Hi, our switch customers are adding cameras, phones and access points faster than the supplies inside the switches can feed them. I want a 3-slot auxiliary power shelf: a rack unit with three identical plug-in mains modules that together feed the switch's powered ports at -52 V DC (the switch accepts 50 to 57 V). Any two modules have to carry 1,800 W on their own, so the third is a spare and nobody loses a port when one dies. We expect to sell about 1,500 shelves a year.

It goes into a standard 19 inch rack, 2U high, bolted to the front rails only. Many of these racks are shallow wall cabinets, so nothing may reach more than 370 mm behind the rails, terminals included. One person has to lift it in, so keep it under 14 kg. Mains is 100 to 240 V through the ordinary C13 cords on site, one per module. The DC cables have M5 ring lugs up to 13 mm wide, and the earth cable has a two-hole M5 lug, 15.9 mm between holes. The room gets to 40 °C. Air must go in at the front and out at the back, no more than 20 K warmer. It has to pass IEC 62368-1.

A technician must be able to change a dead module from the front in two minutes while the other two keep running; a screwdriver is fine, reaching behind the rack isn't. A module that's locked in must stay in when somebody hauls on it with 150 N. A tool dropped behind the rack must not short the output terminals. I'd like the complete shelf with three modules to cost us no more than €700 to build, and I don't want much money tied up in tooling at this volume.

The designer's answer:

## What two modules have to carry

1,800 W from two modules is 900 W each. Modules on one bus never share exactly, so I rate each at 1,050 W. That is 1,050 / 52 = 20.2 A a module and 40.4 A for a pair.

At an estimated 88% efficiency a module loses 1,050 / 0.88 - 1,050 = 143 W. Holding the air to a 15 K rise takes 143 / (1.13 x 1,005 x 15) = 0.0084 m³/s at 40 °C, or 8.4 l/s.

The front rails carry everything. At the 14 kg limit, with the weight about 150 mm behind them, the lowest bolts see 137 x 150 / 76.2 = 270 N, or 135 N an ear. The ears are therefore folded from the side walls, with no joint in that path.

## Three mains modules in 2U

| Choice | Taken | Alternative, and why it loses |
|---|---|---|
| Bays | Side by side, module 144.2 wide, 81.5 high | Stacked flat: (86.6 - 1.5 - 2 x 1.2) / 3 = 27.6 mm a bay, while the transformer alone stands 37 mm above its board |
| Fan | 80 mm, outside the module's front plate | Inside: the same board needs a case 25 mm longer, and the module loses its grip |
| Power contacts | The main board's own rear edge in a card-edge socket | A separate plug on 4,500 modules a year costs money and adds a soldered joint in the 20 A path |
| Backplane | A strip 31.5 mm high, low down | Full height: it stands across the exhaust |
| Lock | Two sliding latches into the cover | Screws beside the module: neighbouring modules are only about 2.5 mm apart |

The module's face sits 23 mm behind the rack face, so the fan's frame ends about level with the ears. Fingertips behind its front flange pull the module out.

## Finding a socket nobody can see

The card is 1.6 thick in a 2.0 slot, so it has 0.2 mm each way. A folded floor won't hold that across three bays, so the alignment goes in stages:

1. The bay leaves 1.3 mm of side play before coating. The module's walls and lid end in 20 degree lead-ins.
2. Two runners 1.5 high carry the module. They end about 35 mm behind its centre of mass, so its rear can rise or sink.
3. Two 4 mm guide pins enter slots 4.2 high in the module's rear wall and set its height within 0.1. They reach the wall 14.5 mm before home; the card meets the socket at 10.3 mm.
4. Lances in the floor stop the module with 0.7 mm left at the socket, so the backplane takes no blow.

Each pole has three contact positions on both faces of the card: 20.2 / 6 = 3.4 A a contact, against a rating of 10 A. The enable contact must mate last and part first, which the copper pattern sets.

## Staying in when pulled

Each latch is a 1.2 mm steel plate, 24 wide, clamped by two screws in slots. It slides 3.5 mm and enters the cover by 1.3 mm. If one latch takes all 150 N, it bends over the plate's top edge on a 2.75 mm lever: 150 x 2.75 / (24 x 1.2² / 6) = 72 MPa, low for DC01. A latch that is up also shows that the module is home.

## Air over the backplane

Air leaves a module through 198 vents, 4,950 mm², then through the rear panel. The panel's main field of 384 vents, 9,600 mm², starts above the backplane. Dividers run on over the backplane to the panel, so each bay has its own exhaust.

The larger heat sink takes 18 + 20 + 6 + 2 x 7 = 58 W on about 0.052 m² of fin. Thermostats act at 100 °C and the air can reach 40 + 15 = 55 °C, so the sink must stay within 45 K of it. That needs about 25 W/m²K, which has to be measured.

## Mains next to earthed steel

The board edge is 2.1 mm from the case walls, and I want 2.5 mm from mains copper to earth. A 0.5 mm film lines the floor and turns up both sides. The fan and lamp leads run past the mains side in a 4 kV sleeve.

## Forty amps at the back

Two 4 oz planes a pole, about 30 mm wide, give 2 x 0.14 x 30 = 8.4 mm², or 4.8 A/mm² at 40.4 A, and somewhat more beside the pin holes, where the warming is still to be measured. A 60 A blade fuse guards the feed.

The M5 output studs stand one above the other. Barriers leave 14 mm channels for the 13 mm lugs and keep them from turning. The terminal block is screwed to the rear panel, which takes the nuts' torque. A steel hood covers the studs and opens sideways, so the cables stay within 2U and add no depth. Left open, that side would let in a tool, and a short there can burn someone. A polycarbonate end piece therefore stands in it. The cables lie in its two 9 mm slots, and a lip on the hood closes the slots above them.

## What 1,500 shelves a year pay for

The cost aim rules out large press tools. Sheet parts are punched or laser cut and folded. Dedicated tools go only to small pieces, to the liner's cheap die and to one extrusion that serves both heat sinks.

| Pieces | Material | Process and what it asks |
|---|---|---|
| Base, cover, dividers | Steel DC01, 1.5; dividers 1.2 | Punch or laser, fold, spot weld, powder coat; half-shear pegs locate the dividers; rear flanges masked for earthing |
| Rear panel, terminal cover | Galvanised DX51D, 1.2 | Punch or laser, fold; clinched nuts |
| Tray, lid | Galvanised DX51D, 1.0 | Punch or laser, fold; clinched nuts, small-head countersunk screws |
| Front plate | Galvanised DX51D, 1.5 | Punch, fold; tapped collars 2.8 long |
| Latches, 9,000 a year | DC01, 1.2, zinc | Progressive die; rounded corners |
| Guide pins, 9,000 a year | C10C, zinc | Cold headed, thread rolled |
| Heat sinks | Aluminium 6063-T6 | One profile, sawn to 130 and 65, drilled, tapped |
| Liner | Flame-retardant polycarbonate film | Steel-rule die, folded warm |
| End piece | Flame-retardant polycarbonate sheet, 1.5 | Routed, folded warm; self-adhesive foot |
| Boards | FR4 | Etched, filled, soldered; bevelled gold fingers |

The small screw heads matter. A 4.6 mm head sinks 0.7 mm into 1.0 sheet; a 5.5 mm head would need 1.15 mm and would stand proud in the bay.

Bought parts include fans, guards, C14 inlets, sockets, terminal block, fuse, transformer, semiconductors, thermostats, warning labels and fasteners.

## Order of assembly

1. Weld dividers and cover to the base, then coat.
2. Press posts, studs and nuts into the rear panel. Fix the backplane with the guide pins, then screw the panel on, with toothed washers under its four rear screws. Stick on the end piece, add the hood, then the fuse.
3. Fill the main board; add the control board and heat sinks.
4. Lay the liner in the tray and screw the board down. Add the front assembly and the leads, then label the lid and close it.
5. Slide the modules home and fit the latches last.

## Check against the brief

| Target | Verdict |
|---|---|
| 1,800 W from any two | 2,100 W by rating, but missed at 100 V on 10 A cords: 2 x 10 x 100 x 0.88 = 1,760 W; to be tested |
| 50 to 57 V | To be tested; output drops an estimated 0.85 V by full load so that modules share. In a regulation fault, a trip left at an estimated 60 V would act above the switch's limit. It therefore has to be set at 55.5 V, with its own reference and within 2%, so that it acts by 55.5 x 1.02 = 56.6 V. Its speed is to be tested, and that a load step doesn't set it off |
| 19 inch, 2U | Met: 482.6 wide, 88.1 high |
| 370 mm behind rails | Met: 332 mm, to the end of the fuse |
| Hung from front rails | To be load tested |
| Under 14 kg | About 12 kg estimated; to be weighed |
| C13 cords, 100 to 240 V | Missed at 100 V with 10 A cords: 900 / 0.88 / 100 = 10.2 A. The inlet allows 15 A at 125 V, but the cords on site may not. The boost controller therefore has to limit each module's mains current to 10 A. To carry 900 W within that, a module must pass 900 / (10 x 100) = 90% efficiency at 100 V; MOSFETs for its bridge, rectifier and output diodes have to be worked out, at some cost. 90% leaves nothing for power factor or a dip in the mains, so 1,800 W from two modules at 100 V is still to be tested |
| DC and earth lugs | Met: 14 mm channels; M5 earth studs 15.9 apart |
| 40 °C room, 20 K rise | To be tested; 15 K at 8.4 l/s |
| IEC 62368-1 | To be tested |
| Swap in two minutes from the front | To be tested, as is that the other two hold the bus up when a module dies or is swapped; four screws to slacken, none to remove |
| 150 N pull | Latch 72 MPa; whole module to be tested |
| Dropped tool | Met from above and behind, where the hood covers both studs; from the side only where cable or tape fills the slots |
| €700 | Not costed, which must be done before release; card-edge contacts, a shared extrusion and folded sheet serve it |

Weak spots, all still open:
- A locked module can move out 1.2 mm before its latches bear. The enable contact must be long enough to stay mated there.
- It has no handle beyond the fan's flange. If fingers slip in the swap test, the front plate needs one.
- Beside a cable thinner than its 9 mm slot, a tool pushed in can still reach a lug, and a short there can burn someone. The fitting sheet must call for such a cable to be wrapped in insulating tape until it fills the slot.
- A narrow gap round the backplane still joins the bays' exhausts, and an empty bay has no flap. Warm air can return to the front that way, so the gap needs a seal and the bay a flap, unless a test with one bay empty keeps within 20 K.
- The bulk capacitors take a few minutes to drain after the cord is pulled. Opening a module sooner risks a deadly shock, so a label on the lid says to unplug, wait and measure before opening; the wait has to be timed on a sample before the label is printed.
- Starting into full load needs proof on the first sample.

Open points, not yet in the model that follows:
- The efficiency gain, which holds up only 100 V sites.
- The 55.5 V trip and the 10 A mains limit.
- The bulk capacitors and chokes, whose places on the main board have to be worked out.

design.py (build123d, millimetres) builds the pieces and their assembly, and ends with product, the parts list, where each made piece names the folder of its shop programs. Its other words: bodies: what moves as one, the first standing still; joins: how the copies of a body hold; joints: a tree, each at 0 in the pose drawn; after: joints that move first; holds_by: the pair that keeps a setting, or hand, or load; stops: copies that meet at the end of a range; cables: drawn only; order: each copy with the way it comes from, and how far; show: about six seconds of the product at work; stands: false if it is held, hung or bolted down; mounted: what a wall, door or bench holds; comes_out: pulls right out; yearly: how many are made in a year; spec: the ratings, loads, sizes and flows of such a product; tools: tool points with their payload. Part 1 of 2:

FILE: design.py
"""Three-bay 2U rack power shelf: three plug-in 1,050 W modules feed one -52 V bus."""
from build123d import *


# Shelf: x across, y back from the rack face, z up from the underside
WIDTH, DEPTH, HEIGHT, SHELL_T = 442, 305, 88.1, 1.5
RACK_W, RACK_HOLES_X, RACK_HOLES_Z, RACK_SLOT = 482.6, 465.1, (76.2, 44.45), (10, 7)  # rack 19 2U
EAR_W, EAR_R, EAR_NOTCH = 18, 3, 4.5
WALL_SLOT, WALL_SLOT_AT = (4, 40), (32, 60)
LAP, LAP_FROM, LIP = 14, 36, (17.5, 14)
ROOF, WALL_END = HEIGHT - SHELL_T, DEPTH - SHELL_T
PANEL_T, PANEL_FLANGE = 1.2, 16  # dividers, rear panel and terminal cover
PANEL_W, PANEL_TOP, PANEL_FLANGE_W = 438, ROOF - 0.2, 406
BACK = WALL_END + PANEL_T
END_HOLES = [(s * 211, z) for s in (-1, 1) for z in (16, 58)]
BAY_PITCH = (WIDTH - 2 * SHELL_T + PANEL_T) / 3
BAY_X = (-BAY_PITCH, 0, BAY_PITCH)
DIVIDER_X, DIVIDER_LAPS, DIVIDER_GAP = (-BAY_PITCH / 2, BAY_PITCH / 2), (200, 280), 2.5  # ends of the lower and upper lap; room at the backplane
PEG, PEG_X, PEG_Y = (3, 0.8), 8, (50, 186)  # half-shears in the floor, which locate the dividers for welding
PEGS = [(x + PEG_X, y, SHELL_T) for x in DIVIDER_X for y in PEG_Y]
# The runners end 35 behind a module's centre of mass, so its rear is free to rise or sink onto the guide pins.
RUNNER, RUNNER_H, RUNNER_X, RUNNER_Y = (140, 4), 1.5, 50, 103
RUNNERS = [(x + s * RUNNER_X, RUNNER_Y) for x in BAY_X for s in (-1, 1)]
STOP = (20, 7)  # a lance behind each runner, which the module comes home against
VENT = 5
PANEL_VENTS = (((0, 62.8), (64, 6)), ((-86.8, 38), (36, 2)), ((161.2, 38), (12, 2)),  # (middle, count), as seen from behind
               ((-148.8, 19.4), (8, 4)), ((0, 19.4), (8, 4)))

# Module: x from its middle, y back from its face, z up from its underside
FACE, DECK = 23, SHELL_T + RUNNER_H
CASE_W, PLATE_H, PLATE_T, PLATE_R = 144.2, 81.5, 1.5, 2
CASE_D, CASE_H, CASE_T, LID_FLANGE, TRAY_VENTS, TRAY_VENTS_Z = 257, 81, 1, 13, (22, 9), 47.5
RAMP_FROM, RAMP, RAMP_ANGLE, SIDE_RAMP, TRAY_END_H = 247.5, 8, 20, 72, 78  # lid and walls end in lead-ins, 2.8 deep
PLATE_TABS, PLATE_TAB, RELIEF = ((-1, 30), (1, 46)), (32, 16), 1.6  # (side, height)
HOOK_X, HOOK = -54, (22, 7.5)  # a tab of the tray, turned up in front of the plate
FAN, FAN_T, FAN_HOLES, FAN_BORE, FAN_HUB, FAN_Z = 80, 25, 71.5, 76, 34, 41  # fan 80
FAN_OPENING = (FAN_BORE, 68)  # flattened, which leaves the plate wider webs
WIRE, RING_R, RING_STEP, RINGS, SPOKE_R = 1.6, 8, 7.4, 5, 9.5
INLET_AT, INLET_FACE, INLET_HOLE, INLET_PIN_L = (-54.5, 24), (24, 30.5), (20, 27.5), 24  # IEC 60320 C14
INLET_PINS = ((-2, 7, 0), (-2, -7, 0), (2, 0, 3))  # live, neutral, and earth, which leads by 3
BUSH_AT, BUSH_HOLE, FAN_LEAD, PLATE_HOLE_AT = (62.5, 20.5), 11, 4, (69, 78.5)
LAMPS, LAMP_D, LAMP_PINS = ((64, 5), (48, 41)), 3, (-0.8, 0.8)  # own output; the bus's, beside the fan
LATCH_X, LATCH_Z, LATCH_W, LATCH_T, LATCH_R, LATCH_STROKE = 54, 72.5, 24, 1.2, 1, 3.5
LATCH_SCREWS, LATCH_UP, LATCH_DOWN, LATCH_LIP, LATCH_SLOT = 15, 12.4, 6.5, 6.5, (27, 3.6)
M3_CLEAR, SINK_HOLE, SINK_CONE, WASHER_T = 3.4, 3.2, 4.6, 0.5
COLLAR_H, CLINCH_HOLE = 1.3, 4.2  # M3 threads: a tapped collar in sheet of 1.5, a clinched nut in thinner
LABEL, LABEL_Y = (80, 40, 0.2), 120  # the warning on the lid

# Inside a module
PCB, STANDOFF, STANDOFF_D, LINER_T, LINER_H, LINER_HOLE, LINER_TO = 1.6, 8, 4.2, 0.5, 24, 5, 242
BOARD_W, BOARD_FROM, BOARD_TO, BOARD_TOP, BOARD_CORNER = 138, 19, 254, STANDOFF + PCB, 3
BOARD_HOLES = ((-64, 25), (64, 25), (-49, 149), (64, 143), (-44, 248), (44, 248), (-10, 25), (0, 173), (64, 96))
LINER_HOLES = [(x, y) for x, y in BOARD_HOLES if y < LINER_TO]
CARD_W, CARD_TIP, CARD_WINDOW, FINGERS, FINGER_PITCH = 47, 268, (52, 8), 9, 5.08
CONTROL_X, CONTROL_FROM, CONTROL_TO, CONTROL_H = -64, 159, 244, 44
HEADERS = {"Mains header": (183, 9), "Output header": (229, 5)}  # (middle, pins) of the control board's right-angle headers
HEADER, HEADER_PIN, HEADER_HOLE, HEADER_RISE = 2.54, 0.64, 1, 4
HEADER_X = CONTROL_X + (PCB + HEADER) / 2
HEADER_Y = [y + (k - (pins - 1) / 2) * FINGER_PITCH for y, pins in HEADERS.values() for k in range(pins)]
FINGER_NETS = "PE OK EN NEG NEG NEG RTN RTN RTN"  # earth, output good, enable, -52 V, return
CONTROL_NETS = ("COIL RN G1 VS PG VCC GD1 GD2 OCS", "RUN SB CT NEG VP")
SINKS = ((33, 130), (181, 65))  # (front end, length): mains side, output side
WEB, FIN, FIN_T, FIN_PITCH, FINS, SINK_R = 6, 20, 2, 8.4, 6, 0.5
FOOT, FOOT_X, FOOT_END = (11, 5), -10, 6
FOOT_HOLES = [(FOOT_X, y + d) for y, length in SINKS for d in (FOOT_END, length - FOOT_END)]
DEVICE_Z, DEVICE_T, PAD_T, LEAD_X, LEAD_HOLE = 20, 5, 0.25, 2.75, 1.5
THREE_LEADS, TWO_LEADS, BRIDGE_LEADS = (-5.45, 0, 5.45), (-5.45, 5.45), (-12.5, -2.5, 5, 12.5)
DEVICES = {"Bridge": ((51,), BRIDGE_LEADS), "Boost switch": ((79,), THREE_LEADS),
           "Boost diode": ((97.5,), TWO_LEADS), "Main switch": ((127, 151), THREE_LEADS),
           "Rectifier": ((190,), THREE_LEADS), "Output diode": ((208, 226), TWO_LEADS)}  # places along the sinks, leads
DEVICE_Y = [y for ys, _ in DEVICES.values() for y in ys]
THERMOSTATS, THERMOSTAT_LEADS, THERMOSTAT_TAB = {"Mains thermostat": 112.5, "Output thermostat": 240.5}, (-2.54, 2.54), 1.3  # TO-220
TAPPED_Y = sorted([*DEVICE_Y, *THERMOSTATS.values()])
TRANSFORMER_AT, FORMER, FORMER_ROWS, FORMER_PITCH = (44, 178), (49.6, 52), 35.56, 5.08  # ETD44 coil former; unused pins are cut off
TRANSFORMER_PINS = [(k * FORMER_PITCH, s * FORMER_ROWS / 2) for s, ks in ((-1, (-4, -3, 2, 3)), (1, (-4, -3, -2, -1, 1, 2, 3, 4))) for k in ks]
EARTH_AT, FUSE_AT = (-20, 10), (-60, 61)
MAINS_AT, MAINS_PITCH, MAINS_HOLE = (-48.5, 40), 7.8, 2.15  # the mains leads are soldered in
CLIP_Y, CLIP_Z, CLIP_RISE = (45, 135, 190), 59, 5.5
SLEEVE, SLEEVE_Y = (7, 8), (30, 200)  # reinforced insulation round the low-voltage leads, all along the mains side
FAN_HEADER, LAMP_HEADERS, LAMP_PITCH = (63, 212), ((63, 223), (63, 232)), 2

# Backplane and outputs, x as seen from behind
BACK_T = 2
CARD_Z, BACK_Y = DECK + STANDOFF + PCB / 2, BACK - STANDOFF - BACK_T
BACK_W, BACK_FROM, BACK_TO, BACK_TAB, POST_D = 380, 4.5, 36, ((38, 100), 40), 7.1  # the tab bears the outputs
PIN_X, PIN_Z, PIN_D, PIN_BODY, PIN_NOSE, PIN_CONE, PIN_TAIL, PIN_HEX = 34, 20, 4, 6, 16, 3, 8, (8, 3)
PIN_STEP, PIN_HOLE = BACK_Y - FACE - CASE_D - 1.5, (4.6, 4.2)  # the pins set a module's height within 0.1
PINS = [(x + s * PIN_X, PIN_Z) for x in BAY_X for s in (-1, 1)]
SOCKET_LEADS = [((k - FINGERS // 2) * FINGER_PITCH, s * FINGER_PITCH / 2) for k in range(FINGERS) for s in (-1, 1)]
OUTPUT_AT, OUTPUT_PITCH, OUTPUT_H = (88, 24.5), 16, 14  # return below, -52 V above; the cables leave sideways
OUTPUT_LEGS, OUTPUT_HOLE = [(x, 0) for x in (-4.5, -1.5, 1.5, 4.5)], 2
BLOCK, BARRIER, BLOCK_SCREWS = (20, 34), (2, 12), 29  # its channels take lugs to 13 wide
HOLDER_AT, HOLDER, BLADE = (47.5, OUTPUT_AT[1]), (13, 34, 14), (0.8, 8, 12.7)  # MAXI blade fuse
OUTPUTS, FUSE_CLIPS = ([(x, z + s * OUTPUT_PITCH / 2) for s in (-1, 1)] for x, z in (OUTPUT_AT, HOLDER_AT))
TIE_AT, TIE = (150, 20), (22, 4, 3.5)  # a bridge, to which the installer ties the cables
ALARM_AT, ALARM_WINDOW = (-55, 18), (21, 13)
HOOD, HOOD_ENDS, HOOD_FOOT, HOOD_SCREWS, HOOD_LIP = (40, 22), (-20, 38), 13, 20, 7.5  # (width, depth); closed end and open end
END_PIECE, END_T, CABLE_SLOT = (37, 18, 20.5), 1.5, (9, 5)  # (width, foot, height); (width, floor) of the cables' slots
EARTH_STUDS = [(-88 + s * 15.9 / 2, 16) for s in (-1, 1)]  # for a two-hole lug
TOOTHED_T = 0.4

X, Y, Z = Vector(1, 0, 0), Vector(0, 1, 0), Vector(0, 0, 1)
ON_FLOOR, HANGING = (Align.CENTER, Align.CENTER, Align.MIN), (Align.CENTER, Align.CENTER, Align.MAX)


def seat(point, out):
    """A screw's place: on the face that its head bears on, z outward."""
    return Plane(point, z_dir=out).location


def front(x, z, out=0):
    """A place on a module's face, z toward the viewer."""
    return Plane.XZ.location * Pos(x, z, out)


def rear(x, z, y=BACK):
    """A place on the shelf as seen from behind, z toward the back."""
    return Plane((0, y, 0), x_dir=-X, z_dir=Y).location * Pos(x, z)


def behind(seats, depth):
    """The places of nuts on the far side of the sheets that these screws go through."""
    return [place * Pos(Z=-depth) * Rot(180, 0, 0) for place in seats]


BAYS = [Pos(x, FACE, DECK) for x in BAY_X]
STOPS = [(x, FACE + CASE_D + (SHELL_T + STOP[1]) / 2) for x, _ in RUNNERS]  # middles of the lances' openings
FAN_SEATS = [front(0, FAN_Z) * p for p in GridLocations(FAN_HOLES, FAN_HOLES, 2, 2)]
LATCHES = [front(s * LATCH_X, LATCH_Z) for s in (-1, 1)]
LATCH_SEATS = [latch * Pos(s * LATCH_SCREWS / 2, 0) for latch in LATCHES for s in (-1, 1)]
PLATE_SEATS = [seat((s * CASE_W / 2, 10, z + dz), s * X) for s, z in PLATE_TABS for dz in (-9, 9)]
LID_SEATS = [seat((s * CASE_W / 2, y, CASE_H - 7.5), s * X) for s in (-1, 1) for y in (40, 220)]
END_SEATS = [rear(*at) for at in END_HOLES]
FLOOR_SEATS = [seat((x, DEPTH - 13.5, 0), -Z) for x in (-BAY_PITCH, 0, BAY_PITCH)]
HOOD_HOLES = [Pos(HOOD_ENDS[0] - HOOD_FOOT / 2, s * HOOD_SCREWS / 2, PANEL_T) for s in (-1, 1)]
HOOD_SEATS = [rear(*OUTPUT_AT) * hole for hole in HOOD_HOLES]
BLOCK_SEATS = [rear(*OUTPUT_AT) * Pos(s * BLOCK_SCREWS / 2, 0) for s in (-1, 1)]
PANEL_NUTS = behind(FLOOR_SEATS, SHELL_T + PANEL_T) + behind(HOOD_SEATS, 2 * PANEL_T)
LID_NUTS = behind(LID_SEATS, 2 * CASE_T)
TERMINALS = [rear(*at, BACK_Y + BACK_T + OUTPUT_H) for at in OUTPUTS] + [rear(*at) for at in EARTH_STUDS]
FOOT_SEATS = [seat((x, y, STANDOFF), -Z) for x, y in FOOT_HOLES]
THERMOSTAT_SEATS = [Plane((0, y, BOARD_TOP + DEVICE_Z), x_dir=Y, z_dir=X).location for y in THERMOSTATS.values()]
BOARD_SEATS = [Pos(x, y, BOARD_TOP) for x, y in BOARD_HOLES]
CONTROL = Plane((CONTROL_X - PCB / 2, 0, BOARD_TOP), x_dir=Y, z_dir=X).location


# Sheet-metal features. Every bend has an inside radius of one thickness.
def fold(root, out, up, width, leg, t, angle):
    """A bend toward up and its straight leg; root is the middle of the line where it leaves the outside face."""
    with BuildPart() as part:
        with BuildSketch(Plane(root, x_dir=out, z_dir=out.cross(up))), Locations((0, 2 * t)):
            Circle(2 * t)
            Circle(t, mode=Mode.SUBTRACT)
            Rectangle(2 * t, 2 * t, align=(Align.MIN, Align.MAX), mode=Mode.INTERSECT)
            Rectangle(2 * t, 2 * t, angle, align=Align.MAX, mode=Mode.INTERSECT)
            if leg > 0:
                with Locations(Rot(Z=angle) * Pos(0, -t)):
                    Rectangle(leg, t, align=(Align.MIN, Align.MAX))
        extrude(amount=width / 2, both=True)
    return part.part


def flange(corner, out, up, width, height, t):
    """A square bend and its leg; corner is the middle of the outside edge as if it were sharp."""
    return fold(Vector(corner) - 2 * t * out, out, up, width, height - 2 * t, t, 90)


def panel(xs, ys, zs, mode=Mode.ADD):
    """A flat panel between its limits in x, y and z."""
    with Locations((min(xs), min(ys), min(zs))):
        Box(*(max(v) - min(v) for v in (xs, ys, zs)), align=Align.MIN, mode=mode)


def collars(seats, under, t):
    """Extruded and tapped M3 collars in the sheet that lies so far under the seats."""
    with Locations(*[s * Pos(0, 0, -under) for s in seats]):
        Cylinder((3 + t) / 2, t + COLLAR_H, align=HANGING)
        Cylinder(3 / 2, t + COLLAR_H, align=HANGING, mode=Mode.SUBTRACT)


def clinch_holes(nuts, t):
    with Locations(*nuts):
        Hole(CLINCH_HOLE / 2, t)


def countersinks(seats, t):
    with Locations(*seats):
        CounterSinkHole(SINK_HOLE / 2, SINK_CONE / 2, depth=t, counter_sink_angle=90)


def grille(plane, count, t):
    """Perforates a sheet that lies on the plane with a field of square vents."""
    pitch = VENT + t
    field = Wire.make_rect(count[0] * pitch + t, count[1] * pitch + t)
    vents = [Wire.make_rect(VENT, VENT).moved(p) for p in GridLocations(pitch, pitch, *count).local_locations]
    extrude(plane * Face(field), t, dir=plane.z_dir, mode=Mode.SUBTRACT)
    extrude(plane * Face(field, vents), t, dir=plane.z_dir)


# The shelf
def make_base():
    t, side, bend = SHELL_T, WIDTH / 2, 2 * SHELL_T
    end, top = WALL_END - bend, ROOF - bend
    with BuildPart() as base:
        panel((0, side - bend), (bend, end), (0, t))
        panel((0, side - EAR_NOTCH), (0, bend), (0, t))
        add(flange((side, WALL_END / 2, 0), X, Z, end - bend, top, t))
        add(flange((side - t, 0, (EAR_NOTCH + top) / 2), -Y, X, top - EAR_NOTCH, RACK_W / 2 - EAR_W - side + t, t))
        add(flange((side, (LAP_FROM + end - bend) / 2, ROOF), Z, -X, end - bend - LAP_FROM, LAP, t))
        add(flange((side, WALL_END, ROOF / 2), Y, -X, ROOF - 4 * bend, PANEL_FLANGE, t))
        with BuildSketch(Plane.XZ) as ear:
            with Locations((RACK_W / 2, 0)):
                Rectangle(EAR_W, HEIGHT, align=(Align.MAX, Align.MIN))
            fillet(ear.vertices().group_by(Axis.X)[-1], EAR_R)
            with Locations(*[(RACK_HOLES_X / 2, (HEIGHT + s * z) / 2) for z in RACK_HOLES_Z for s in (-1, 1)]):
                SlotOverall(*RACK_SLOT, mode=Mode.SUBTRACT)
        extrude(amount=-t)
        with BuildSketch(Plane.YZ.offset(side)), Locations(WALL_SLOT_AT):
            Rectangle(*WALL_SLOT)
        extrude(amount=-t, mode=Mode.SUBTRACT)
        mirror(about=Plane.YZ)
        for level, mode in ((t, Mode.ADD), (0, Mode.SUBTRACT)):  # embossed runners
            with BuildSketch(Plane.XY.offset(level)), Locations(*RUNNERS):
                SlotOverall(RUNNER[0] + 2 * RUNNER_H, RUNNER[1] + 2 * RUNNER_H, rotation=90)
            extrude(amount=RUNNER_H, taper=45, mode=mode)
        with Locations(*STOPS):
            Box(*STOP, t, align=ON_FLOOR, mode=Mode.SUBTRACT)
            with Locations((0, -STOP[1] / 2)):
                Box(STOP[0], t, STOP[1] + t / 2, align=ON_FLOOR)
        with Locations(*PEGS):
            Cylinder(PEG[0] / 2, PEG[1], align=ON_FLOOR)
            with Locations(Pos(Z=-t)):
                Cylinder(PEG[0] / 2, PEG[1], align=ON_FLOOR, mode=Mode.SUBTRACT)
        collars(END_SEATS, PANEL_T, t)
        countersinks(FLOOR_SEATS, t)
    return base.part


def make_cover():
    t = SHELL_T
    with BuildPart() as cover:
        with BuildSketch():
            Rectangle(WIDTH, DEPTH - 2 * t, align=(Align.CENTER, Align.MIN))
            with Locations(*[(x + s * LATCH_X, FACE - LATCH_T / 2) for x in BAY_X for s in (-1, 1)]):
                SlotOverall(*LATCH_SLOT, mode=Mode.SUBTRACT)
        extrude(amount=t)
        for s in (-1, 1):
            add(flange((s * (WIDTH - LIP[0]) / 2, DEPTH, t), Y, -Z, *LIP, t))
    return cover.part


def make_divider():  # it runs on round the backplane to the rear panel, so that each bay has its own exhaust
    t = PANEL_T
    with BuildPart() as divider:
        for end, low in ((BACK_Y - DIVIDER_GAP, SHELL_T + 2 * t), (WALL_END - 0.5, BACK_TAB[1] + DIVIDER_GAP)):
            panel((-t / 2, t / 2), (FACE + CASE_T, end), (low, ROOF - 2 * t))
        for z, out, end in zip((SHELL_T, ROOF), (-Z, Z), DIVIDER_LAPS):
            add(flange((-t / 2, (LAP_FROM + end) / 2, z), out, X, end - LAP_FROM, LAP, t))
        with Locations(*[(PEG_X, y, SHELL_T + t) for y in PEG_Y]):
            Hole(PEG[0] / 2 + 0.1, t)
    return divider.part


def make_rear_panel():
    t, (length, width, rise) = PANEL_T, TIE
    with BuildPart() as rear_panel:
        with BuildSketch(Plane(rear(0, 0, WALL_END))):
            with Locations((0, SHELL_T + 2 * t)):
                for w, top in ((PANEL_W, HEIGHT - LIP[1] - 0.5), (PANEL_FLANGE_W, PANEL_TOP - 2 * t)):
                    Rectangle(w, top - SHELL_T - 2 * t, align=(Align.CENTER, Align.MIN))
            for at, (w, h, *_) in ((OUTPUT_AT, BLOCK), (HOLDER_AT, HOLDER)):
                with Locations(at):
                    Rectangle(w + 0.6, h + 0.6, mode=Mode.SUBTRACT)
            for at, window in ((ALARM_AT, ALARM_WINDOW), (TIE_AT, (length, width))):
                with Locations(at):
                    Rectangle(*window, mode=Mode.SUBTRACT)
            for places, d in ((PINS, POST_D), (EARTH_STUDS, 5), (END_HOLES, M3_CLEAR)):
                with Locations(*places):
                    Circle(d / 2, mode=Mode.SUBTRACT)
        extrude(amount=t)
        with BuildSketch(Plane(rear(*TIE_AT) * Rot(X=90))):
            arch = [(-length / 2, 0), (rise - length / 2, rise), (length / 2 - rise, rise), (length / 2, 0)]
            Polygon(*[(u, v - t) for u, v in arch], *arch[::-1], align=None)
        extrude(amount=width / 2, both=True)
        add(flange((0, BACK, SHELL_T), -Z, -Y, PANEL_FLANGE_W, PANEL_FLANGE + 2, t))
        add(flange((0, BACK, PANEL_TOP), Z, -Y, PANEL_FLANGE_W, LAP, t))
        clinch_holes(PANEL_NUTS, t)
        with Locations(*BLOCK_SEATS):
            Hole(M3_CLEAR / 2, t)
        for at, count in PANEL_VENTS:
            grille(Plane(rear(*at, WALL_END)), count, t)
    return rear_panel.part

def make_terminal_cover():  # open at one end, for the cables
    (w, d), (shut, mouth), t = HOOD, HOOD_ENDS, PANEL_T
    with BuildPart() as hood:
        panel((shut + 2 * t, mouth), (2 * t - w / 2, w / 2 - 2 * t), (d - t, d))
        for s in (-1, 1):
            add(flange(((shut + mouth) / 2 + t, s * w / 2, d), s * Y, -Z, mouth - shut - 2 * t, d - 0.5, t))
        add(flange((shut, 0, d), -X, -Z, w - 4 * t, d - 2 * t, t))
        add(flange((mouth + 2 * t, 0, d), X, -Z, w - 4 * t, HOOD_LIP, t))  # closes the end piece's slots above the cables
        add(flange((shut + t, 0, 0), -Z, -X, w - 4 * t, HOOD_FOOT + t, t))
        with Locations(*HOOD_HOLES):
            Hole(M3_CLEAR / 2, t)
    return hood.part


def make_end_piece():  # it stands in the terminal cover's open end, and the cables lie in its slots
    (w, foot, h), end, t = END_PIECE, HOOD_ENDS[1], END_T
    with BuildPart() as piece:
        panel((end - foot, end - 2 * t), (-w / 2, w / 2), (0, t))
        add(flange((end, 0, 0), X, Z, w, h, t))
        with BuildSketch(Plane.YZ.offset(end)), Locations(*[(s * OUTPUT_PITCH / 2, h) for s in (-1, 1)]):
            SlotOverall(2 * (h - CABLE_SLOT[1]), CABLE_SLOT[0], rotation=90)
        extrude(amount=-2 * t, mode=Mode.SUBTRACT)
    return piece.part


def make_guide_pin():  # it holds the backplane and leads the module in
    r, body, tip = PIN_D / 2, PIN_BODY / 2, PIN_STEP + PIN_NOSE
    with BuildPart() as pin:
        with BuildSketch(Plane.XZ):
            Polygon((0, -PIN_TAIL), (r, -PIN_TAIL), (r, 0), (body, 0), (body, PIN_STEP), (r, PIN_STEP),
                    (r, tip - PIN_CONE), (r / 2, tip), (0, tip), align=None)
        revolve(axis=Axis.Z)
        with BuildSketch():
            RegularPolygon(PIN_HEX[0] / 2, 6, major_radius=False)
        extrude(amount=PIN_HEX[1])
    return pin.part


def make_backplane():
    with BuildPart() as board:
        with BuildSketch() as outline:
            for (x0, x1), top in (((-BACK_W / 2, BACK_W / 2), BACK_TO), BACK_TAB):
                with Locations((x0, BACK_FROM)):
                    Rectangle(x1 - x0, top - BACK_FROM, align=Align.MIN)
            fillet(outline.vertices(), 1)
            with Locations(*PINS):
                Circle(4.3 / 2, mode=Mode.SUBTRACT)
            with Locations(*[(x, CARD_Z) for x in BAY_X]), Locations(*SOCKET_LEADS):
                Circle(LEAD_HOLE / 2, mode=Mode.SUBTRACT)
            with Locations(*OUTPUTS, *FUSE_CLIPS), Locations(*OUTPUT_LEGS):
                Circle(OUTPUT_HOLE / 2, mode=Mode.SUBTRACT)
        extrude(amount=BACK_T)
    return board.part

# A module's case
def make_tray():
    t, side, wall, end = CASE_T, CASE_W / 2, CASE_H - CASE_T, CASE_D - 2 * CASE_T
    with BuildPart() as tray:
        panel((2 * t - side, side - 2 * t), (PLATE_T, end), (0, t))
        panel((HOOK_X - HOOK[0] / 2, HOOK_X + HOOK[0] / 2), (t, PLATE_T), (0, t))
        for s in (-1, 1):
            add(flange((s * side, (PLATE_T + RAMP_FROM) / 2, 0), s * X, Z, RAMP_FROM - PLATE_T, wall, t))
            add(fold((s * side, RAMP_FROM, wall / 2), Y, -s * X, SIDE_RAMP, RAMP, t, RAMP_ANGLE))
        add(flange((0, CASE_D, 0), Y, Z, CASE_W - 4 * t, TRAY_END_H, t))
        add(flange((HOOK_X, -t, 0), -Y, Z, *HOOK, t))
        with BuildSketch(Plane.XZ.offset(-CASE_D)):
            with Locations((0, BOARD_TOP)):
                Rectangle(*CARD_WINDOW)
            with Locations((0, PIN_Z - DECK)), GridLocations(2 * PIN_X, 0, 2, 1):
                SlotOverall(*PIN_HOLE)
        extrude(amount=t, mode=Mode.SUBTRACT)
        with BuildSketch():
            with Locations(*BOARD_HOLES):
                Circle(STANDOFF_D / 2)
            with Locations(EARTH_AT):
                Circle(4 / 2)
        extrude(amount=t, mode=Mode.SUBTRACT)
        countersinks(PLATE_SEATS + LID_SEATS, t)
        grille(Plane(front(0, TRAY_VENTS_Z, -CASE_D)), TRAY_VENTS, t)
    return tray.part


def make_lid():
    t, side = CASE_T, CASE_W / 2 - CASE_T
    with BuildPart() as lid:
        panel((2 * t - side, side - 2 * t), (PLATE_T, RAMP_FROM), (CASE_H - t, CASE_H))
        for s in (-1, 1):
            add(flange((s * side, (PLATE_T + RAMP_FROM) / 2, CASE_H), s * X, -Z, RAMP_FROM - PLATE_T, LID_FLANGE, t))
        add(fold((0, RAMP_FROM, CASE_H), Y, -Z, 2 * side - 4 * t, RAMP, t, RAMP_ANGLE))
        clinch_holes(LID_NUTS, t)
    return lid.part


def make_front_plate():
    t, side, notch = PLATE_T, CASE_W / 2, CASE_T + 2 * PLATE_T
    with BuildPart() as plate:
        with BuildSketch(Plane.XZ):
            RectangleRounded(CASE_W, PLATE_H, PLATE_R, align=(Align.CENTER, Align.MIN))
            for s, z in PLATE_TABS:  # room for the tabs, with a relief at each end
                with Locations((s * side, z)):
                    Rectangle(2 * notch, PLATE_TAB[0], mode=Mode.SUBTRACT)
                    with GridLocations(0, PLATE_TAB[0] + RELIEF, 1, 2):
                        Rectangle(2 * (notch + RELIEF), RELIEF, mode=Mode.SUBTRACT)
            for at, window in ((INLET_AT, INLET_HOLE), (BUSH_AT, (BUSH_HOLE, BUSH_HOLE)), ((HOOK_X, 0), (HOOK[0] + 1, 4 * CASE_T))):
                with Locations(at):
                    Rectangle(*window, mode=Mode.SUBTRACT)
            with Locations((0, FAN_Z)):
                SlotOverall(*FAN_OPENING, mode=Mode.SUBTRACT)
            for places, d in ((LAMPS, LAMP_D), ([PLATE_HOLE_AT], 2)):
                with Locations(*places):
                    Circle(d / 2, mode=Mode.SUBTRACT)
        extrude(amount=-t)
        for s, z in PLATE_TABS:
            add(flange((s * (side - CASE_T), 0, z), s * X, Y, *PLATE_TAB, t))
        collars(FAN_SEATS + LATCH_SEATS, 0, t)
        collars(PLATE_SEATS, CASE_T, t)
    return plate.part


def make_latch():
    t = LATCH_T
    with BuildPart() as latch:
        with BuildSketch() as tongue:
            with Locations((0, LATCH_UP)):
                Rectangle(LATCH_W, LATCH_UP + LATCH_DOWN - 2 * t, align=(Align.CENTER, Align.MAX))
            fillet(tongue.vertices().group_by(Axis.Y)[-1], LATCH_R)
            with Locations((0, LATCH_STROKE / 2)), GridLocations(LATCH_SCREWS, 0, 2, 1):
                SlotOverall(LATCH_STROKE + 3, M3_CLEAR, rotation=90, mode=Mode.SUBTRACT)
        extrude(amount=t)
        add(flange((0, -LATCH_DOWN, 0), -Y, Z, LATCH_W, LATCH_LIP, t))
        fillet(latch.edges().filter_by(Axis.Y).group_by(Axis.Z)[-1], LATCH_R)
    return latch.part


# Inside a module
def make_liner():
    t, side, length = LINER_T, CASE_W / 2 - CASE_T, LINER_TO - BOARD_FROM
    with BuildPart() as liner:
        panel((2 * t - side, side - 2 * t), (BOARD_FROM, LINER_TO), (0, t))
        with Locations(Pos(Z=t)), Locations(*LINER_HOLES):
            Hole(LINER_HOLE / 2, t)
        for s in (-1, 1):
            add(flange((s * side, BOARD_FROM + length / 2, 0), s * X, Z, length, LINER_H, t))
    return liner.part


def make_main_board():
    with BuildPart() as board:
        with BuildSketch() as outline:
            with Locations((0, BOARD_FROM)):
                Rectangle(BOARD_W, BOARD_TO - BOARD_FROM, align=(Align.CENTER, Align.MIN))
                chamfer(outline.vertices().group_by(Axis.Y)[-1], BOARD_CORNER)
                Rectangle(CARD_W, CARD_TIP - BOARD_FROM, align=(Align.CENTER, Align.MIN))
            fillet(outline.vertices(), 1)
            with Locations(*[(HEADER_X, y) for y in HEADER_Y]):
                Circle(HEADER_HOLE / 2, mode=Mode.SUBTRACT)
            with Locations(*BOARD_HOLES, *FOOT_HOLES):
                Circle(3.2 / 2, mode=Mode.SUBTRACT)
            with Locations(*[(LEAD_X, y + lead) for ys, leads in DEVICES.values() for y in ys for lead in leads]):
                Circle(LEAD_HOLE / 2, mode=Mode.SUBTRACT)
            with Locations(*[(LEAD_X, y + lead) for y in THERMOSTATS.values() for lead in THERMOSTAT_LEADS]):
                Circle(LEAD_HOLE / 2, mode=Mode.SUBTRACT)
            with Locations(TRANSFORMER_AT), Locations(*TRANSFORMER_PINS):
                Circle(LEAD_HOLE / 2, mode=Mode.SUBTRACT)
            with Locations(MAINS_AT), GridLocations(MAINS_PITCH, 0, 2, 1):
                Circle(MAINS_HOLE / 2, mode=Mode.SUBTRACT)
            with Locations(FUSE_AT):
                Circle(2.7 / 2, mode=Mode.SUBTRACT)
        extrude(amount=PCB)
    return board.part


def make_control_board():  # it stands on the main board, on two headers
    with BuildPart() as board:
        with BuildSketch() as outline:
            with Locations((CONTROL_FROM, 0)):
                Rectangle(CONTROL_TO - CONTROL_FROM, CONTROL_H, align=Align.MIN)
            fillet(outline.vertices(), 1)
            with Locations(*[(y, HEADER_RISE) for y in HEADER_Y]):
                Circle(HEADER_HOLE / 2, mode=Mode.SUBTRACT)
        extrude(amount=PCB)
    return board.part


def heat_sink(start, length):
    first = DEVICE_Z - FIN_PITCH / 2
    top = first + (FINS - 1) * FIN_PITCH + FIN_T / 2
    with BuildPart() as sink:
        with BuildSketch(Plane.XZ) as profile:
            with Locations((0, top)):
                Rectangle(WEB, top - FOOT[1] + 2, align=Align.MAX)
            with Locations((-WEB / 2, 0)):
                Rectangle(*FOOT, align=(Align.MAX, Align.MIN))
            for k in range(FINS):  # the two lowest leave room for the devices
                with Locations((-WEB - FIN, first + k * FIN_PITCH)):
                    Rectangle(FIN + WEB + (FIN if k > 1 else 0), FIN_T, align=(Align.MIN, Align.CENTER))
            fillet(profile.vertices(), SINK_R)
        extrude(amount=-length)
        with Locations(*[seat((0, y - start, DEVICE_Z), X) for y in TAPPED_Y if start < y < start + length]):
            Hole(3 / 2, WEB)
        with Locations(*[seat((FOOT_X, y, 0), -Z) for y in (FOOT_END, length - FOOT_END)]):
            Hole(3 / 2, FOOT[1])
    return sink.part


def make_mains_sink():
    return heat_sink(*SINKS[0])


def make_output_sink():
    return heat_sink(*SINKS[1])


# Bought units
def make_fan_frame():
    with BuildPart() as frame:
        with BuildSketch():
            RectangleRounded(FAN, FAN, 4)
        extrude(amount=FAN_T)
        with BuildSketch(Plane.XY.offset(4)):  # the waist between the two flanges
            Rectangle(FAN, FAN)
            Circle(FAN / 2 + 0.8, mode=Mode.SUBTRACT)
            with GridLocations(FAN_HOLES, FAN_HOLES, 2, 2):  # tubes, which the screws clamp through
                Circle(7.5 / 2, mode=Mode.SUBTRACT)
        extrude(amount=FAN_T - 8, mode=Mode.SUBTRACT)
        with Locations(Pos(Z=FAN_T)):
            CounterSinkHole(FAN_BORE / 2, FAN_BORE / 2 + 1.2, FAN_T, counter_sink_angle=50)
            with GridLocations(FAN_HOLES, FAN_HOLES, 2, 2):
                Hole(4.3 / 2, FAN_T)
        with BuildSketch():  # motor base and struts
            Circle(FAN_HUB / 2)
            with PolarLocations(FAN_BORE / 4, 4, 45):
                Rectangle(FAN_BORE / 2 + 2, 2.5)
        extrude(amount=3)
        Cylinder(4, 16, align=ON_FLOOR)
    return frame.part


def make_fan_rotor():  # the blades are plain twisted strips
    with BuildPart() as rotor:
        with Locations(Pos(Z=4)):
            Cylinder(FAN_HUB / 2, FAN_T - 5, align=ON_FLOOR)
        fillet(rotor.edges().sort_by(Axis.Z)[-1], 1.5)
        with BuildSketch(Plane.XY.offset(5), mode=Mode.PRIVATE) as section:
            with Locations((FAN_HUB / 2 - 1, 0)):
                Rectangle((FAN_BORE - FAN_HUB) / 2, 1.6, align=(Align.MIN, Align.CENTER))
        with PolarLocations(0, 7):
            add(Solid.extrude_linear_with_rotation(section.sketch.face(), (0, 0, 5), (0, 0, FAN_T - 8), 42))
        Cylinder(4.05, 16, align=ON_FLOOR, mode=Mode.SUBTRACT)
    return rotor.part


def make_guard():
    eye, kink, low, high = FAN_HOLES / 2, 28.5, WIRE / 2, 2.5 * WIRE
    half = [(eye - 2.2, low), (kink + 3.5, low), (kink, high)]
    with BuildPart() as guard:
        with BuildLine() as spoke:
            FilletPolyline(*[(a, a, z) for a, z in half], (0, 0, high), *[(a, -a, z) for a, z in half[::-1]],
                           radius=[2, 2, SPOKE_R, 2, 2])
        with BuildSketch(Plane(spoke.wire() @ 0, z_dir=spoke.wire() % 0)):
            Circle(WIRE / 2 - 0.05)
        sweep(path=spoke.wire())
        with BuildSketch(), Locations((eye, eye), (eye, -eye)):
            Circle(4)
            Circle(4 - WIRE, mode=Mode.SUBTRACT)
        extrude(amount=WIRE)
        mirror(about=Plane.YZ)
        with Locations(Pos(Z=high - 0.75 * WIRE)):
            for k in range(RINGS):
                Torus(RING_R + k * RING_STEP, WIRE / 2)
    return guard.part


def make_inlet():
    w, h = INLET_HOLE[0] - 0.2, INLET_HOLE[1] - 0.2
    with BuildPart() as inlet:
        with BuildSketch():
            RectangleRounded(*INLET_FACE, 1)
        extrude(amount=2.5)
        Box(w, h, 18, align=HANGING)
        with BuildSketch(Plane.YZ):  # snap barbs
            Polygon((h / 2, -PLATE_T - 5), (h / 2 + 0.8, -PLATE_T), (-h / 2 - 0.8, -PLATE_T), (-h / 2, -PLATE_T - 5), align=None)
        extrude(amount=3, both=True)
        with BuildSketch(Plane.XY.offset(2.5)) as recess:
            Rectangle(16.3, 24.25)
            chamfer(recess.vertices().group_by(Axis.X)[-1], 4.5)
            fillet(recess.vertices().group_by(Axis.X)[0], 2)
        extrude(amount=-18, mode=Mode.SUBTRACT)
        with Locations(*[(x, y, -15) for x, y, _ in INLET_PINS]):
            Box(4, 2, 3, align=HANGING, mode=Mode.SUBTRACT)
    return inlet.part


def make_inlet_pin():
    with BuildPart() as pin:
        with Locations(Pos(Z=-2.5)):
            Box(4, 2, INLET_PIN_L, align=HANGING)
        chamfer(pin.edges().group_by(Axis.Z)[-1], 0.6)
    return pin.part


def turned(*profile):
    """A round standard part from its outline of (radius, z)."""
    with BuildPart() as part:
        with BuildSketch(Plane.XZ):
            Polygon(*profile, align=None)
        revolve(axis=Axis.Z)
    return part.part


def make_lamp():
    r = LAMP_D / 2 - 0.05
    with BuildPart() as lamp:
        add(turned((0, -7), (r, -7), (r, -4), (r + 0.35, -PLATE_T), (r, -PLATE_T), (r, 0), (r + 0.4, 0), (r + 0.4, 0.4), (0.8, 1), (0, 1)))
        with Locations(*[(x, 0, -7) for x in LAMP_PINS]):
            Box(0.5, 0.5, 3, align=HANGING)
    return lamp.part


def make_label():
    with BuildPart() as label:
        Box(*LABEL, align=ON_FLOOR)
    return label.part


def make_bushing():
    with BuildPart() as bushing:
        Box(BUSH_HOLE + 2, BUSH_HOLE + 2, 0.8, align=ON_FLOOR)
        Box(BUSH_HOLE, BUSH_HOLE, PLATE_T, align=HANGING)
        with Locations(Pos(Z=-PLATE_T)):
            Box(BUSH_HOLE + 1.2, BUSH_HOLE + 1.2, 1.5, align=HANGING)
        Hole(FAN_LEAD / 2)
        panel((-BUSH_HOLE, 0), (-0.1, 0.1), (-4, 1), Mode.SUBTRACT)  # slit, to go over the lead behind its plug
    return bushing.part


def make_clip():
    with BuildPart() as clip:
        with BuildSketch(Plane.XZ), Locations((0, CLIP_RISE)):
            Circle(SLEEVE[1] / 2 + 1.2)
            Circle(SLEEVE[1] / 2, mode=Mode.SUBTRACT)
            Rectangle(1, SLEEVE[1], align=(Align.CENTER, Align.MIN), mode=Mode.SUBTRACT)
        extrude(amount=3, both=True)
        Box(16, 16, 1.2, align=ON_FLOOR)
    return clip.part


def device(width, top, leads):  # a power device, with its origin in its hole, on its back
    with BuildPart() as part:
        panel((-width / 2, width / 2), (top - 21, top), (0, DEVICE_T))
        Hole(3.6 / 2)
        for x in leads:
            panel((x - 0.6, x + 0.6), (-DEVICE_Z - PCB - 1.5, top - 21), (LEAD_X - PAD_T - 0.3, LEAD_X - PAD_T + 0.3))
    return part.part


def pad(width, top):
    with BuildPart() as part:
        panel((-width / 2, width / 2), (top - 24, top), (-PAD_T, 0))
        Hole(3.2 / 2)
    return part.part


def make_thermostat():  # TO-220, with its origin in its hole, on its back
    with BuildPart() as part:
        panel((-5.1, 5.1), (-12.7, 2.8), (0, THERMOSTAT_TAB))
        panel((-5.1, 5.1), (-12.7, -3.7), (0, 4.6))
        Hole(3.6 / 2)
        for x in THERMOSTAT_LEADS:
            panel((x - 0.5, x + 0.5), (-DEVICE_Z - PCB - 1.5, -12.7), (LEAD_X - 0.25, LEAD_X + 0.25))
    return part.part


def header(middle, pins):  # its strip lies on both boards, and each pin is soldered through both
    r, tail = HEADER_PIN / 2, PCB + 1.5
    with BuildPart() as part:
        with Locations((0, middle)):
            Box(HEADER, (pins - 0.5) * FINGER_PITCH, HEADER, align=ON_FLOOR)
            with GridLocations(0, FINGER_PITCH, 1, pins):
                panel((-r, r), (-r, r), (-tail, HEADER_RISE + r))
                panel((-HEADER / 2 - tail, r), (-r, r), (HEADER_RISE - r, HEADER_RISE + r))
    return part.part


def make_transformer():
    with BuildPart() as transformer:
        Box(*FORMER, 6, align=ON_FLOOR)
        with Locations(Pos(Z=21)):
            Box(44, 44.6, 15)
            Cylinder(16, 30, rotation=(90, 0, 0))
        with Locations(*TRANSFORMER_PINS):
            Cylinder(1.2 / 2, PCB + 1.5, align=HANGING)
    return transformer.part


def make_socket():
    slot, depth, funnel = (CARD_W + 1, PCB + 0.4), 14, 1.2
    with BuildPart() as socket:
        Box(CARD_W + 8, 9, depth, align=ON_FLOOR)
        with BuildSketch(Plane.XY.offset(depth)):
            Rectangle(*slot)
        extrude(amount=-11, mode=Mode.SUBTRACT)
        chamfer(socket.faces().sort_by(Axis.Z)[-1].inner_wires()[0].edges(), funnel)
        with Locations(*SOCKET_LEADS):
            Box(1.2, 0.6, BACK_T + 1.5, align=HANGING)
    return socket.part


def make_output_stud():
    with BuildPart() as terminal:
        Box(12, 12, OUTPUT_H, align=ON_FLOOR)
        Cylinder(5 / 2, OUTPUT_H + 10, align=ON_FLOOR)
        with Locations(*OUTPUT_LEGS):
            Cylinder(OUTPUT_HOLE / 2 - 0.1, BACK_T + 1.5, align=HANGING)
    return terminal.part


def make_terminal_block():  # its ears are screwed to the rear panel, which so takes the nuts' torque and the cables' pull
    seat_z, ears = OUTPUT_H - 0.5, STANDOFF - PANEL_T
    with BuildPart() as block:
        Box(*BLOCK, seat_z, align=ON_FLOOR)
        Box(BLOCK_SCREWS + 8, 12, ears, align=ON_FLOOR)
        with GridLocations(0, OUTPUT_PITCH, 1, 3):
            Box(BLOCK[0], BARRIER[0], OUTPUT_H + BARRIER[1], align=ON_FLOOR)
        with GridLocations(0, OUTPUT_PITCH, 1, 2):
            Box(12, 12, seat_z, align=ON_FLOOR, mode=Mode.SUBTRACT)
        with Locations(Pos(Z=ears)), GridLocations(BLOCK_SCREWS, 0, 2, 1):
            Hole(3 / 2, ears)
    return block.part

def make_fuse_holder():
    with BuildPart() as holder:
        Box(*HOLDER, align=ON_FLOOR)
        with GridLocations(0, OUTPUT_PITCH, 1, 2):
            with Locations(Pos(Z=HOLDER[2])):
                Box(BLADE[0] - 0.05, BLADE[1], BLADE[2] + 0.3, align=HANGING, mode=Mode.SUBTRACT)  # its clips grip the blades
            with Locations(*OUTPUT_LEGS):
                Cylinder(OUTPUT_HOLE / 2 - 0.1, BACK_T + 1.5, align=HANGING)
    return holder.part


def make_output_fuse():
    with BuildPart() as fuse:
        Box(8.9, 29.2, 21.6, align=ON_FLOOR)
        with GridLocations(0, OUTPUT_PITCH, 1, 2):
            Box(*BLADE, align=HANGING)
    return fuse.part


def make_earth_lug():
    with BuildPart() as lug:
        with BuildSketch():
            Circle(4)
            Rectangle(13, 4, align=(Align.MAX, Align.CENTER))
            Circle(4.3 / 2, mode=Mode.SUBTRACT)
        extrude(amount=0.8)
        with Locations((-10, 0, 2)):
            Cylinder(1.8, 6, rotation=(0, 90, 0))
    return lug.part


def screw(*profile):
    """An M3 screw with a cross recess; the outline ends at the top of its head."""
    with BuildPart() as part:
        add(turned(*profile))
        with Locations(profile[-1][1] * Z):
            Box(2.8, 0.7, 1, align=HANGING, mode=Mode.SUBTRACT)
            Box(0.7, 2.8, 1, align=HANGING, mode=Mode.SUBTRACT)
    return part.part


def pan_screw(length, washer=0):
    """With the thickness of a captive washer."""
    head = [(r, z + washer) for r, z in ((2.8, 0), (2.8, 1.1), (2.4, 1.9), (1.6, 2.4), (0, 2.4))]
    return screw((0, washer - length), (1.5, washer - length), (1.5, 0), *([(3.5, 0), (3.5, washer)] if washer else []), *head)


def ring(bore, outside, height):
    return turned((bore / 2, 0), (outside / 2, 0), (outside / 2, height), (bore / 2, height))


def stud(d, length):
    return turned((0, 0), (d / 2, 0), (d / 2, length), (0, length))


def nut(d, flats, height):
    with BuildPart() as part:
        with BuildSketch():
            RegularPolygon(flats / 2, 6, major_radius=False)
            Circle(d / 2, mode=Mode.SUBTRACT)
        extrude(amount=height)
    return part.part


def in_bays(piece, *places):
    """Copies of a piece at these places in each module."""
    return [bay * place * piece for bay in BAYS for place in places or [Pos()]]


def lifted(places, height):
    return [place * Pos(Z=height) for place in places]


def on_sink(name=None):
    """The places of one kind of power device, or of all."""
    return [Plane((PAD_T, y, BOARD_TOP + DEVICE_Z), x_dir=Y, z_dir=X).location for y in (DEVICES[name][0] if name else DEVICE_Y)]


if __name__ == "__main__":
    divider, pin, socket, terminal = make_divider(), make_guide_pin(), make_socket(), make_output_stud()
    short, long, sunk = pan_screw(6), pan_screw(30), screw((0, -5), (1.5, -5), (1.5, 1.5 - SINK_CONE / 2), (SINK_CONE / 2, 0), (0, 0))
    post, earth_stud, washer, m5_nut = ring(4, POST_D, STANDOFF), stud(5, 12), ring(5.3, 10, 0.6), nut(5, 8, 4.7)
    transistor, diode = device(16, 6.2, THREE_LEADS), device(16, 6.2, TWO_LEADS)  # TO-247
    thermostat, wall = make_thermostat(), CASE_W / 2 - CASE_T
    clinch = turned((1.5, -0.9), (CLINCH_HOLE / 2, -0.9), (CLINCH_HOLE / 2, 0), (3.15, 0), (3.15, 1.5), (1.5, 1.5))
    turn, fan, earth = Rot(0, 180, 0), front(0, FAN_Z), Pos(*EARTH_AT)

    assembly = Compound(children=[
        Pos() * make_base(),  # Base-1
        Pos(Z=ROOF) * make_cover(),  # Cover-1
        *[Pos(x) * divider for x in DIVIDER_X],  # Divider
        Pos() * make_rear_panel(),  # Rear panel-1
        *[rear(*at) * turn * post for at in PINS],  # Post
        *[place * clinch for place in PANEL_NUTS],  # Panel nut
        rear(0, 0, BACK_Y) * make_backplane(),  # Backplane-1
        *[rear(*at, BACK_Y) * turn * pin for at in PINS],  # Guide pin
        *[rear(-x, CARD_Z, BACK_Y) * turn * socket for x in BAY_X],  # Socket
        *[rear(*at, BACK_Y + BACK_T) * terminal for at in OUTPUTS],  # Output stud
        rear(*OUTPUT_AT, BACK_Y + BACK_T) * make_terminal_block(),  # Terminal block-1
        rear(*HOLDER_AT, BACK_Y + BACK_T) * make_fuse_holder(),  # Fuse holder-1
        rear(*HOLDER_AT, BACK_Y + BACK_T + HOLDER[2]) * make_output_fuse(),  # Output fuse-1
        *[rear(*at, WALL_END) * earth_stud for at in EARTH_STUDS],  # Earth stud
        *[place * washer for place in TERMINALS],  # Terminal washer
        *[place * m5_nut for place in lifted(TERMINALS, 0.6)],  # Terminal nut
        rear(*OUTPUT_AT) * make_terminal_cover(),  # Terminal cover-1
        rear(*OUTPUT_AT) * make_end_piece(),  # End piece-1
        *[place * ring(3.2, 6, TOOTHED_T) for place in END_SEATS],  # Bonding washer
        *[place * short for place in lifted(END_SEATS, TOOTHED_T) + HOOD_SEATS + BLOCK_SEATS],  # Panel screw
        *[place * sunk for place in FLOOR_SEATS],  # Floor screw
        *in_bays(make_tray()),  # Tray
        *in_bays(make_lid()),  # Lid
        *in_bays(clinch, *LID_NUTS),  # Lid nut
        *in_bays(make_label(), Pos(0, LABEL_Y, CASE_H)),  # Warning label
        *in_bays(make_front_plate()),  # Front plate
        *in_bays(sunk, *PLATE_SEATS, *LID_SEATS),  # Case screw
        *in_bays(make_latch(), *LATCHES),  # Latch
        *in_bays(short, *lifted(LATCH_SEATS, LATCH_T)),  # Latch screw
        *in_bays(make_fan_frame(), fan),  # Fan frame
        *in_bays(make_fan_rotor(), fan),  # Fan rotor
        *in_bays(make_guard(), fan * Pos(Z=FAN_T)),  # Guard
        *in_bays(ring(3.2, 7, WASHER_T), *lifted(FAN_SEATS, FAN_T + WIRE)),  # Guard washer
        *in_bays(long, *lifted(FAN_SEATS, FAN_T + WIRE + WASHER_T)),  # Fan screw
        *in_bays(make_inlet(), front(*INLET_AT)),  # Inlet
        *in_bays(make_inlet_pin(), *[front(*INLET_AT) * Pos(at) for at in INLET_PINS]),  # Inlet pin
        *in_bays(make_bushing(), front(*BUSH_AT)),  # Bushing
        *in_bays(make_lamp(), *[front(*at) for at in LAMPS]),  # Lamp
        *in_bays(stud(4, 8), earth),  # Lug stud
        *in_bays(make_earth_lug(), earth * Pos(Z=CASE_T)),  # Earth lug
        *in_bays(ring(4.3, 8, 0.5), earth * Pos(Z=CASE_T + 0.8)),  # Lug washer
        *in_bays(nut(4, 7, 3.2), earth * Pos(Z=CASE_T + 1.3)),  # Lug nut
        *in_bays(ring(3, STANDOFF_D, STANDOFF), *[Pos(at) for at in BOARD_HOLES]),  # Standoff
        *in_bays(make_liner(), Pos(Z=CASE_T)),  # Liner
        *in_bays(make_clip(), *[Pos(wall, y, CLIP_Z) * Rot(0, -90, 0) for y in CLIP_Y]),  # Cable clip
        *in_bays(ring(*SLEEVE, SLEEVE_Y[1] - SLEEVE_Y[0]), seat((wall - CLIP_RISE, SLEEVE_Y[0], CLIP_Z), Y)),  # Sleeve
        *in_bays(make_main_board(), Pos(Z=STANDOFF)),  # Main board
        *in_bays(short, *BOARD_SEATS),  # Board screw
        *in_bays(make_control_board(), CONTROL),  # Control board
        *in_bays(header(*HEADERS["Mains header"]), Pos(HEADER_X, 0, BOARD_TOP)),  # Mains header
        *in_bays(header(*HEADERS["Output header"]), Pos(HEADER_X, 0, BOARD_TOP)),  # Output header
        *in_bays(make_transformer(), Pos(*TRANSFORMER_AT, BOARD_TOP)),  # Transformer
        *in_bays(make_mains_sink(), Pos(0, SINKS[0][0], BOARD_TOP)),  # Mains sink
        *in_bays(make_output_sink(), Pos(0, SINKS[1][0], BOARD_TOP)),  # Output sink
        *in_bays(short, *FOOT_SEATS, *lifted(THERMOSTAT_SEATS, THERMOSTAT_TAB)),  # Sink screw
        *in_bays(thermostat, THERMOSTAT_SEATS[0]),  # Mains thermostat
        *in_bays(thermostat, THERMOSTAT_SEATS[1]),  # Output thermostat
        *in_bays(pad(32, 10.5), *on_sink("Bridge")),  # Bridge pad
        *in_bays(pad(18, 8.5), *on_sink()[1:]),  # Thermal pad
        *in_bays(device(30, 9, BRIDGE_LEADS), *on_sink("Bridge")),  # Bridge
        *in_bays(transistor, *on_sink("Boost switch")),  # Boost switch
        *in_bays(diode, *on_sink("Boost diode")),  # Boost diode
        *in_bays(transistor, *on_sink("Main switch")),  # Main switch
        *in_bays(transistor, *on_sink("Rectifier")),  # Rectifier
        *in_bays(diode, *on_sink("Output diode")),  # Output diode
        *in_bays(pan_screw(10, WASHER_T), *lifted(on_sink(), DEVICE_T)),  # Device screw
    ])

# What each module holds: copies of each piece
MODULE = {"Tray": 1, "Lid": 1, "Front plate": 1, "Case screw": 8, "Latch screw": 4, "Fan frame": 1, "Guard": 1, "Fan screw": 4,
          "Inlet": 1, "Inlet pin": 3, "Bushing": 1, "Lamp": 2, "Lug stud": 1, "Earth lug": 1, "Lug washer": 1, "Lug nut": 1,
          "Standoff": 9, "Liner": 1, "Main board": 1, "Board screw": 9, "Control board": 1, "Transformer": 1, "Mains sink": 1,
          "Output sink": 1, "Sink screw": 6, "Bridge pad": 1, "Thermal pad": 7, "Device screw": 8, "Latch": 2, "Fan rotor": 1,
          "Lid nut": 4, "Warning label": 1, "Guard washer": 4, "Cable clip": 3, "Sleeve": 1, **dict.fromkeys([*HEADERS, *THERMOSTATS], 1),
          **{name: len(ys) for name, (ys, _) in DEVICES.items()}}
MODULES = (1, 2, 3)


def copies(name, last, first=1):
    return [f"{name}-{k}" for k in range(first, last + 1)]


def of(n, *names):
    """The copies of these pieces in module n."""
    return [copy for name in names for copy in copies(name, n * MODULE[name], (n - 1) * MODULE[name] + 1)]


def put(what, way=None, travel=20):
    return {"put": what, "from": tuple(way), "travel": travel} if way else {"put": what}


def drive(screws, seats, travel=15):
    return [put([copy], place.z_axis.direction, travel) for copy, place in zip(screws, seats)]


def module_steps(n):
    pads, devices, screws, short = of(n, "Bridge pad", "Thermal pad"), of(n, *DEVICES), of(n, "Device screw"), of(n, "Sink screw")
    sinks = [{"group": f"{name} {n}", "steps": [put(of(n, name)), *[put([pad], X, 30) for pad in pads[some]],
                                                put([*devices[some], thermostat], X, 30), put([*screws[some], last], X, 30)]}
             for name, some, thermostat, last in zip(("Mains sink", "Output sink"), (slice(5), slice(5, 8)), of(n, *THERMOSTATS), short[4:])]
    board = [put(of(n, "Main board")), put(of(n, "Transformer"), Z),
             {"group": f"control {n}", "steps": [put(of(n, "Control board")), put(of(n, *HEADERS), X)]}, put([f"@control {n}"], Z),
             sinks[0], put([f"@Mains sink {n}"], Z, 60), sinks[1], put([f"@Output sink {n}"], Z, 60), put(short[:4], -Z)]
    harness = [put(of(n, "Sleeve")), *[put([clip], -Y, 170) for clip in of(n, "Cable clip")[::-1]]]
    face = [put(of(n, "Front plate")), put(of(n, "Inlet", "Inlet pin"), -Y, 35), put(of(n, "Lamp", "Bushing"), -Y),
            put(of(n, "Fan frame", "Fan rotor"), -Y), *[put(of(n, name), -Y, 35) for name in ("Guard", "Guard washer", "Fan screw")]]
    lid = [put(of(n, "Lid")), *drive(of(n, "Lid nut"), LID_NUTS), put(of(n, "Warning label"), Z)]
    return [put(of(n, "Tray")), put(of(n, "Standoff", "Lug stud"), -Z), put(of(n, "Liner"), Z, 90),
            {"group": f"board {n}", "steps": board}, {"put": [f"@board {n}"], "path": [[0, 0, 3], [0, -14, 0], [0, 0, 90]]},
            put(of(n, "Board screw"), Z, 90), {"group": f"face {n}", "steps": face}, put([f"@face {n}"], Z, 90),
            *drive(of(n, "Case screw")[:4], PLATE_SEATS), *[put(of(n, name), Z, 90) for name in ("Earth lug", "Lug washer", "Lug nut")],
            {"group": f"harness {n}", "steps": harness}, {"put": [f"@harness {n}"], "path": [[-1, 0, 0], [0, 0, 40]]},
            {"group": f"lid {n}", "steps": lid}, put([f"@lid {n}"], Z), *drive(of(n, "Case screw")[4:], LID_SEATS)]
